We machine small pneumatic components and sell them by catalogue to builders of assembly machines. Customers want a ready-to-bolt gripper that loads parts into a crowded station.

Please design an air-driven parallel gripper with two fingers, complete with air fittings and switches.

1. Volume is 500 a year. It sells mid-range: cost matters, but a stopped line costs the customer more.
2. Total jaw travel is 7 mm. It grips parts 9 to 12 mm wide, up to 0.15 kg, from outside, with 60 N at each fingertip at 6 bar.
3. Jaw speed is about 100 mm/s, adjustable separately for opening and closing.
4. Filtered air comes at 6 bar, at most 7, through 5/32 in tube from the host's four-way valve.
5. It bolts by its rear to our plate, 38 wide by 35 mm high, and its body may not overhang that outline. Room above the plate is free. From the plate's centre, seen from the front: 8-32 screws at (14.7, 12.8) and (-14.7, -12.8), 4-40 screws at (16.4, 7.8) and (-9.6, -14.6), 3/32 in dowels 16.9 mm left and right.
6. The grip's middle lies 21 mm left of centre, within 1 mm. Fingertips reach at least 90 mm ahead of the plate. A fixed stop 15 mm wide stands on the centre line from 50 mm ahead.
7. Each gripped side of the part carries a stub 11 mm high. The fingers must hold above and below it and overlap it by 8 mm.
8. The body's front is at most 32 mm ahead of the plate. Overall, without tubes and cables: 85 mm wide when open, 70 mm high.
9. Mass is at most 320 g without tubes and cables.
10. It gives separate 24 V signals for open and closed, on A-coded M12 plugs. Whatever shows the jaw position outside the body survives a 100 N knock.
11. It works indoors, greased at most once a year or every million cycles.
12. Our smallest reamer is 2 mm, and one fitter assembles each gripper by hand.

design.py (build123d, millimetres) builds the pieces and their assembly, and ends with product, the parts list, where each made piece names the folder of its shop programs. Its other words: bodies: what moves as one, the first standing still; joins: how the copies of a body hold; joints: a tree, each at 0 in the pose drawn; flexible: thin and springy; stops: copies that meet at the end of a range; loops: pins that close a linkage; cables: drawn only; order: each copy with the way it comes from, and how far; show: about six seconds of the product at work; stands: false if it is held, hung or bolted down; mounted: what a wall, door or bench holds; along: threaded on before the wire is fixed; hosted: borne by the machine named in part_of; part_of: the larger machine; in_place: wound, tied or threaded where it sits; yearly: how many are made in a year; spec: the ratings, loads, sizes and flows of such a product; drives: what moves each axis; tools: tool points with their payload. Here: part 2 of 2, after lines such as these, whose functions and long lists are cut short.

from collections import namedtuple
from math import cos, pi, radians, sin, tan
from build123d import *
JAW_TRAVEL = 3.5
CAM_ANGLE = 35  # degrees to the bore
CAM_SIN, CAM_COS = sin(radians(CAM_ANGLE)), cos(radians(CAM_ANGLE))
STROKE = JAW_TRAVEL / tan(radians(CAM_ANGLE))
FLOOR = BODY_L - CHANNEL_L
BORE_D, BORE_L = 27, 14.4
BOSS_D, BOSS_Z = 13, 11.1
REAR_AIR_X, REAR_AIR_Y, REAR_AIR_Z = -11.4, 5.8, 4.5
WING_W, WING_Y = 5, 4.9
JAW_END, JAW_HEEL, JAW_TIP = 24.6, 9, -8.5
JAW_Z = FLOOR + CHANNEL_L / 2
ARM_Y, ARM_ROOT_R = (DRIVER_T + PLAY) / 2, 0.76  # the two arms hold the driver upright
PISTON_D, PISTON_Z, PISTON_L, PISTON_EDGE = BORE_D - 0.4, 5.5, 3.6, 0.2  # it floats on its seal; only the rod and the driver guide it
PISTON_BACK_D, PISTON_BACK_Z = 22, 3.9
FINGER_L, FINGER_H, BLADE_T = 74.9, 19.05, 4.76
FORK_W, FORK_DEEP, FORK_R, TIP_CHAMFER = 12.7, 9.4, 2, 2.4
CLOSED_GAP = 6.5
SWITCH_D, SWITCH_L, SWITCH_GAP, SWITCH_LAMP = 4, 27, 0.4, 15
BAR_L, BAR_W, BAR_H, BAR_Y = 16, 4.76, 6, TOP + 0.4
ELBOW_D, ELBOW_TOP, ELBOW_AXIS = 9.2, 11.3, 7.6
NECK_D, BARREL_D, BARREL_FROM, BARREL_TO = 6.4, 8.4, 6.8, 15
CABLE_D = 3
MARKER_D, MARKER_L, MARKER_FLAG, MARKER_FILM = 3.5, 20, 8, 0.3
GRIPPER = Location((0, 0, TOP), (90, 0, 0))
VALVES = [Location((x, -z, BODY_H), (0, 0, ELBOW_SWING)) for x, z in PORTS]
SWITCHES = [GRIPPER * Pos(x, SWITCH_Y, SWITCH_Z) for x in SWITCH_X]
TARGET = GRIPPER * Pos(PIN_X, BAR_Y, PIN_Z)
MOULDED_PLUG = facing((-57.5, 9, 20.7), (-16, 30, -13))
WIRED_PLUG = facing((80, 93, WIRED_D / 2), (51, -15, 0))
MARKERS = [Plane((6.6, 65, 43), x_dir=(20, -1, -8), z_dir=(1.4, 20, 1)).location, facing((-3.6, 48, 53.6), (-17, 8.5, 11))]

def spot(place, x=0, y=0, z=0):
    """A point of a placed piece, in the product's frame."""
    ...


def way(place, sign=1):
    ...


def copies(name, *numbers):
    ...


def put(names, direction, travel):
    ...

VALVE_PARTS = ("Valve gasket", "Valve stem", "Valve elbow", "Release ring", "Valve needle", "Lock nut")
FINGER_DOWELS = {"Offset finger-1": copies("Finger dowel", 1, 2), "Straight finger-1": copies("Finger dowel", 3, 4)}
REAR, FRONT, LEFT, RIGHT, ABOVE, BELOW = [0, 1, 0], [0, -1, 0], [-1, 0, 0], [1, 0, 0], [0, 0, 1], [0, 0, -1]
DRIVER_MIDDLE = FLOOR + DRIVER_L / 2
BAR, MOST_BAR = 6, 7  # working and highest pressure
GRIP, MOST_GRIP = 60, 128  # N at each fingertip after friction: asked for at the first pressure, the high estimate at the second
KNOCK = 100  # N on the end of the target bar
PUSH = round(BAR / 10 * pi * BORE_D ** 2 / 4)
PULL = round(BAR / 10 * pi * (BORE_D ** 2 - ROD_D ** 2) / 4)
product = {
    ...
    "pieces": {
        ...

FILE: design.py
        "Cable flag": {"bought": "flag cable marker tag", "material": "PVC", "finish": "#ece8d0 plastic"},
        "Cable marker": {"bought": "wrap-round cable marker tag", "material": "PVC", "finish": "#ece8d0 plastic"},
    },
    "bodies": {
        "body": ["Body-1"],
        "piston": ["Piston-1", "Piston seal-1", "Piston screw-1", "Rod-1", "Cam driver-1"],
        "right jaw": ["Jaw-1", "Offset finger-1", *copies("Finger screw", 1, 2), *copies("Finger dowel", 1, 2), "Target pin-1", "Target bar-1", "Target screw-1"],
        "left jaw": ["Jaw-2", "Straight finger-1", *copies("Finger screw", 3, 4), *copies("Finger dowel", 3, 4)],
    },
    # Removable threadlocker holds every screw and the target pin; it is not listed as glue
    # The piston screw's 2.3 kN seats its cone and the rod's ground end in the soft piston, and so closes the hollow rod; the piston's 0.4 kN never lifts them
    # N m: cover and piston screws 1.9, finger screws 2.5, target pin 0.28, pinch screws 0.2, 2-56 set screws 0.15
    "joins": [
        ["Retaining ring-1", "Body-1", "snap"],
        *[[dowel, finger, "press"] for finger, dowels in FINGER_DOWELS.items() for dowel in dowels],
        *[[f"Proximity switch-{n}", f"Switch clamp-{n}", "clamp"] for n in (1, 2)],
    ],
    "joints": [
        {"name": "stroke", "type": "slide", "on": "body", "moves": "piston", "at": spot(GRIPPER, z=PISTON_Z), "axis": FRONT, "range": [0, STROKE]},
        {"name": "right jaw", "type": "slide", "on": "body", "moves": "right jaw", "at": spot(GRIPPER, JAW_HEEL, 0, JAW_Z), "axis": RIGHT, "range": [0, JAW_TRAVEL]},
        {"name": "left jaw", "type": "slide", "on": "body", "moves": "left jaw", "at": spot(GRIPPER, -JAW_HEEL, 0, JAW_Z), "axis": LEFT, "range": [0, JAW_TRAVEL]},
    ],
    # Each wing of the driver runs in the slanted slot of one jaw; the cam needs its grease (friction 0.1 to 0.15), and would jam dry
    # Lithium-complex EP grease, NLGI 2, on wings, slots, lugs, guides, jaws, channel, keyway, the cover's underside, bore, rod and seals;
    # renewed under the cover every million cycles or once a year
    "loops": [
        {"between": [name, "piston"], "type": "slot", "at": spot(GRIPPER, 0, side * (ARM_Y + WING_Y) / 2, DRIVER_MIDDLE), "axis": ABOVE, "along": [side * CAM_SIN, CAM_COS, 0]}
        for name, side in (("right jaw", 1), ("left jaw", -1))
    ],
    "stops": [
        {"joint": "stroke", "at": 0, "between": ["Cam driver-1", "Body-1"]},
        {"joint": "stroke", "at": STROKE, "between": ["Cam driver-1", "Jaw cover-1"]},
    ],
    # Rated is the piston's pull and peak its push, both at working pressure and before friction; the speed is as throttled
    "drives": [{"joint": "stroke", "by": ["Body-1", "Piston-1"], "rated": PULL, "peak": PUSH, "speed": round(100 / tan(radians(CAM_ANGLE)))}],
    "tools": [{"on": "Straight finger-1", "at": spot(GRIPPER, CLOSED_GAP / 2 - JAW_END, 0, FLOOR + FINGER_L - FORK_DEEP / 2), "payload_kg": 0.15}],
    # Supply: air at 6 bar from the host's four-way valve, through the two flow controls; the host's stop circuit cuts it, and its guard keeps hands off the fingers.
    # Rail: 24 V DC, 0.2 A, fused in the host, on pin 1 (brown) and pin 3 (blue) of each plug; pin 4 (black) goes to the host's input.
    # Left switch, on when closed: three-core cable to the field-wired plug. Right switch, on when open: three-core cable to the moulded plug.
    "cables": [
        {"d": CABLE_D, "finish": "black rubber", "through": [
            ["body", spot(SWITCHES[0], z=-SWITCH_L), REAR], ["body", spot(MARKERS[0]), way(MARKERS[0])], ["body", spot(MARKERS[0], z=MARKER_L), way(MARKERS[0])],
            ["body", [13, 100, 38.5], [0.45, 0.6, -0.66]], ["body", [42, 104, 15], [0.93, -0.12, -0.35]], ["body", spot(WIRED_PLUG), way(WIRED_PLUG)]]},
        {"d": CABLE_D, "finish": "black rubber", "through": [
            ["body", spot(SWITCHES[1], z=-SWITCH_L), REAR], ["body", [7, 36.5, 45], [-0.48, 0.75, 0.45]],
            ["body", spot(MARKERS[1]), way(MARKERS[1])], ["body", spot(MARKERS[1], z=MARKER_L), way(MARKERS[1])],
            ["body", [-60, 52, 76.5], [-0.9, -0.44, 0]], ["body", [-82, 29, 61.5], [-0.1, -0.68, -0.72]], ["body", [-67, 1, 36], [0.6, -0.5, -0.62]],
            ["body", spot(MOULDED_PLUG), way(MOULDED_PLUG)]]},
    ],
    "order": [
        put(["Body-1"], ABOVE, 10),
        put(["Rod seal-1"], REAR, 18),
        put(["Rod-1"], REAR, 20),
        {"group": "jaws", "steps": [{"put": ["Cam driver-1"]}, put(["Jaw-1"], ABOVE, 20), put(["Jaw-2"], BELOW, 20)]},
        put(["@jaws"], FRONT, 15),
        put(["Jaw cover-1"], FRONT, 10),
        put(copies("Cover screw", 1, 2, 3, 4), FRONT, 12),
        {"group": "piston", "steps": [{"put": ["Piston-1"]}, put(["Piston seal-1"], FRONT, 6)]},
        put(["@piston"], REAR, 12),
        # The screw goes in wet with threadlocker from head to tip, which fills the gap round it in piston and rod
        put(["Piston screw-1"], REAR, 26),
        put(["Plug seal-1"], REAR, 6),
        put(["Bore plug-1"], REAR, 8),
        put(["Retaining ring-1"], REAR, 6),
        put(["Target pin-1"], ABOVE, 20),
        put(["Target bar-1"], ABOVE, 10),
        put(["Target screw-1"], RIGHT, 10),
        put(["Switch clamp-1"], RIGHT, 28),
        put(["Switch clamp-2"], RIGHT, 12),
        put(copies("Jack screw", 1, 2), ABOVE, 12),
        put(copies("Proximity switch", 1, 2), REAR, 20),
        put(copies("Pinch screw", 1, 2), ABOVE, 10),
        *[put([f"{part}-{n}" for part in VALVE_PARTS], ABOVE, 30) for n in (1, 2)],
        {"group": "offset finger", "steps": [{"put": ["Offset finger-1"]}, put(FINGER_DOWELS["Offset finger-1"], LEFT, 8)]},
        put(["@offset finger"], RIGHT, 70),
        put(copies("Finger screw", 1, 2), RIGHT, 15),
        {"group": "straight finger", "steps": [{"put": ["Straight finger-1"]}, put(FINGER_DOWELS["Straight finger-1"], RIGHT, 8)]},
        put(["@straight finger"], LEFT, 10),
        put(copies("Finger screw", 3, 4), LEFT, 15),
        put(["Wired plug-1", "Wired plug nut-1"], ABOVE, 25),
        put(["Moulded plug-1", "Moulded plug nut-1"], ABOVE, 25),
        {"put": ["Cable flag-1", "Cable marker-1"], "in_place": "wound"},
    ],
    "show": [
        {"move": {"stroke": STROKE}, "seconds": 1.2}, {"move": {"stroke": 0}, "seconds": 1.2},
        {"move": {"stroke": STROKE}, "seconds": 0.9}, {"move": {"stroke": 0}, "seconds": 0.9},
        {"move": {"stroke": STROKE}, "seconds": 0.9}, {"move": {"stroke": 0}, "seconds": 0.9},
    ],
    "spec": {
        "grams": 286,
        "volts": 24,
        "work": [{"drive": "stroke", "by": "fluid", "out": name, "travel": JAW_TRAVEL, "newtons": GRIP, "rated": PULL} for name in ("right jaw", "left jaw")],
        "loads": [
            {"in": "Body-1", "bar": MOST_BAR},
            {"on": "Target bar-1", "newtons": KNOCK, "way": REAR, "at": spot(TARGET, BAR_L / 2, BAR_H / 2, BAR_W / 2)},
            {"on": "Straight finger-1", "newtons": MOST_GRIP, "way": LEFT, "at": spot(GRIPPER, -JAW_END, 0, FLOOR + FINGER_L - FORK_DEEP)},
            {"on": "Offset finger-1", "newtons": MOST_GRIP, "way": RIGHT, "at": spot(GRIPPER, CLOSED_GAP - JAW_END, 0, FLOOR + FINGER_L - FORK_DEEP)},
        ],
        "flows": [
            {"of": "air", "bar": BAR, "bore": 1.2, "in": spot(VALVES[0], -BARREL_TO, 0, ELBOW_AXIS), "out": spot(GRIPPER, (PISTON_BACK_D + BORE_D) / 4, 0, REAR_AIR_Z)},
            {"of": "air", "bar": BAR, "bore": 1.2, "in": spot(VALVES[1], -BARREL_TO, 0, ELBOW_AXIS), "out": spot(GRIPPER, (BOSS_D + BORE_D) / 4, 0, (BOSS_Z + BORE_L) / 2)},
        ],
    },
}
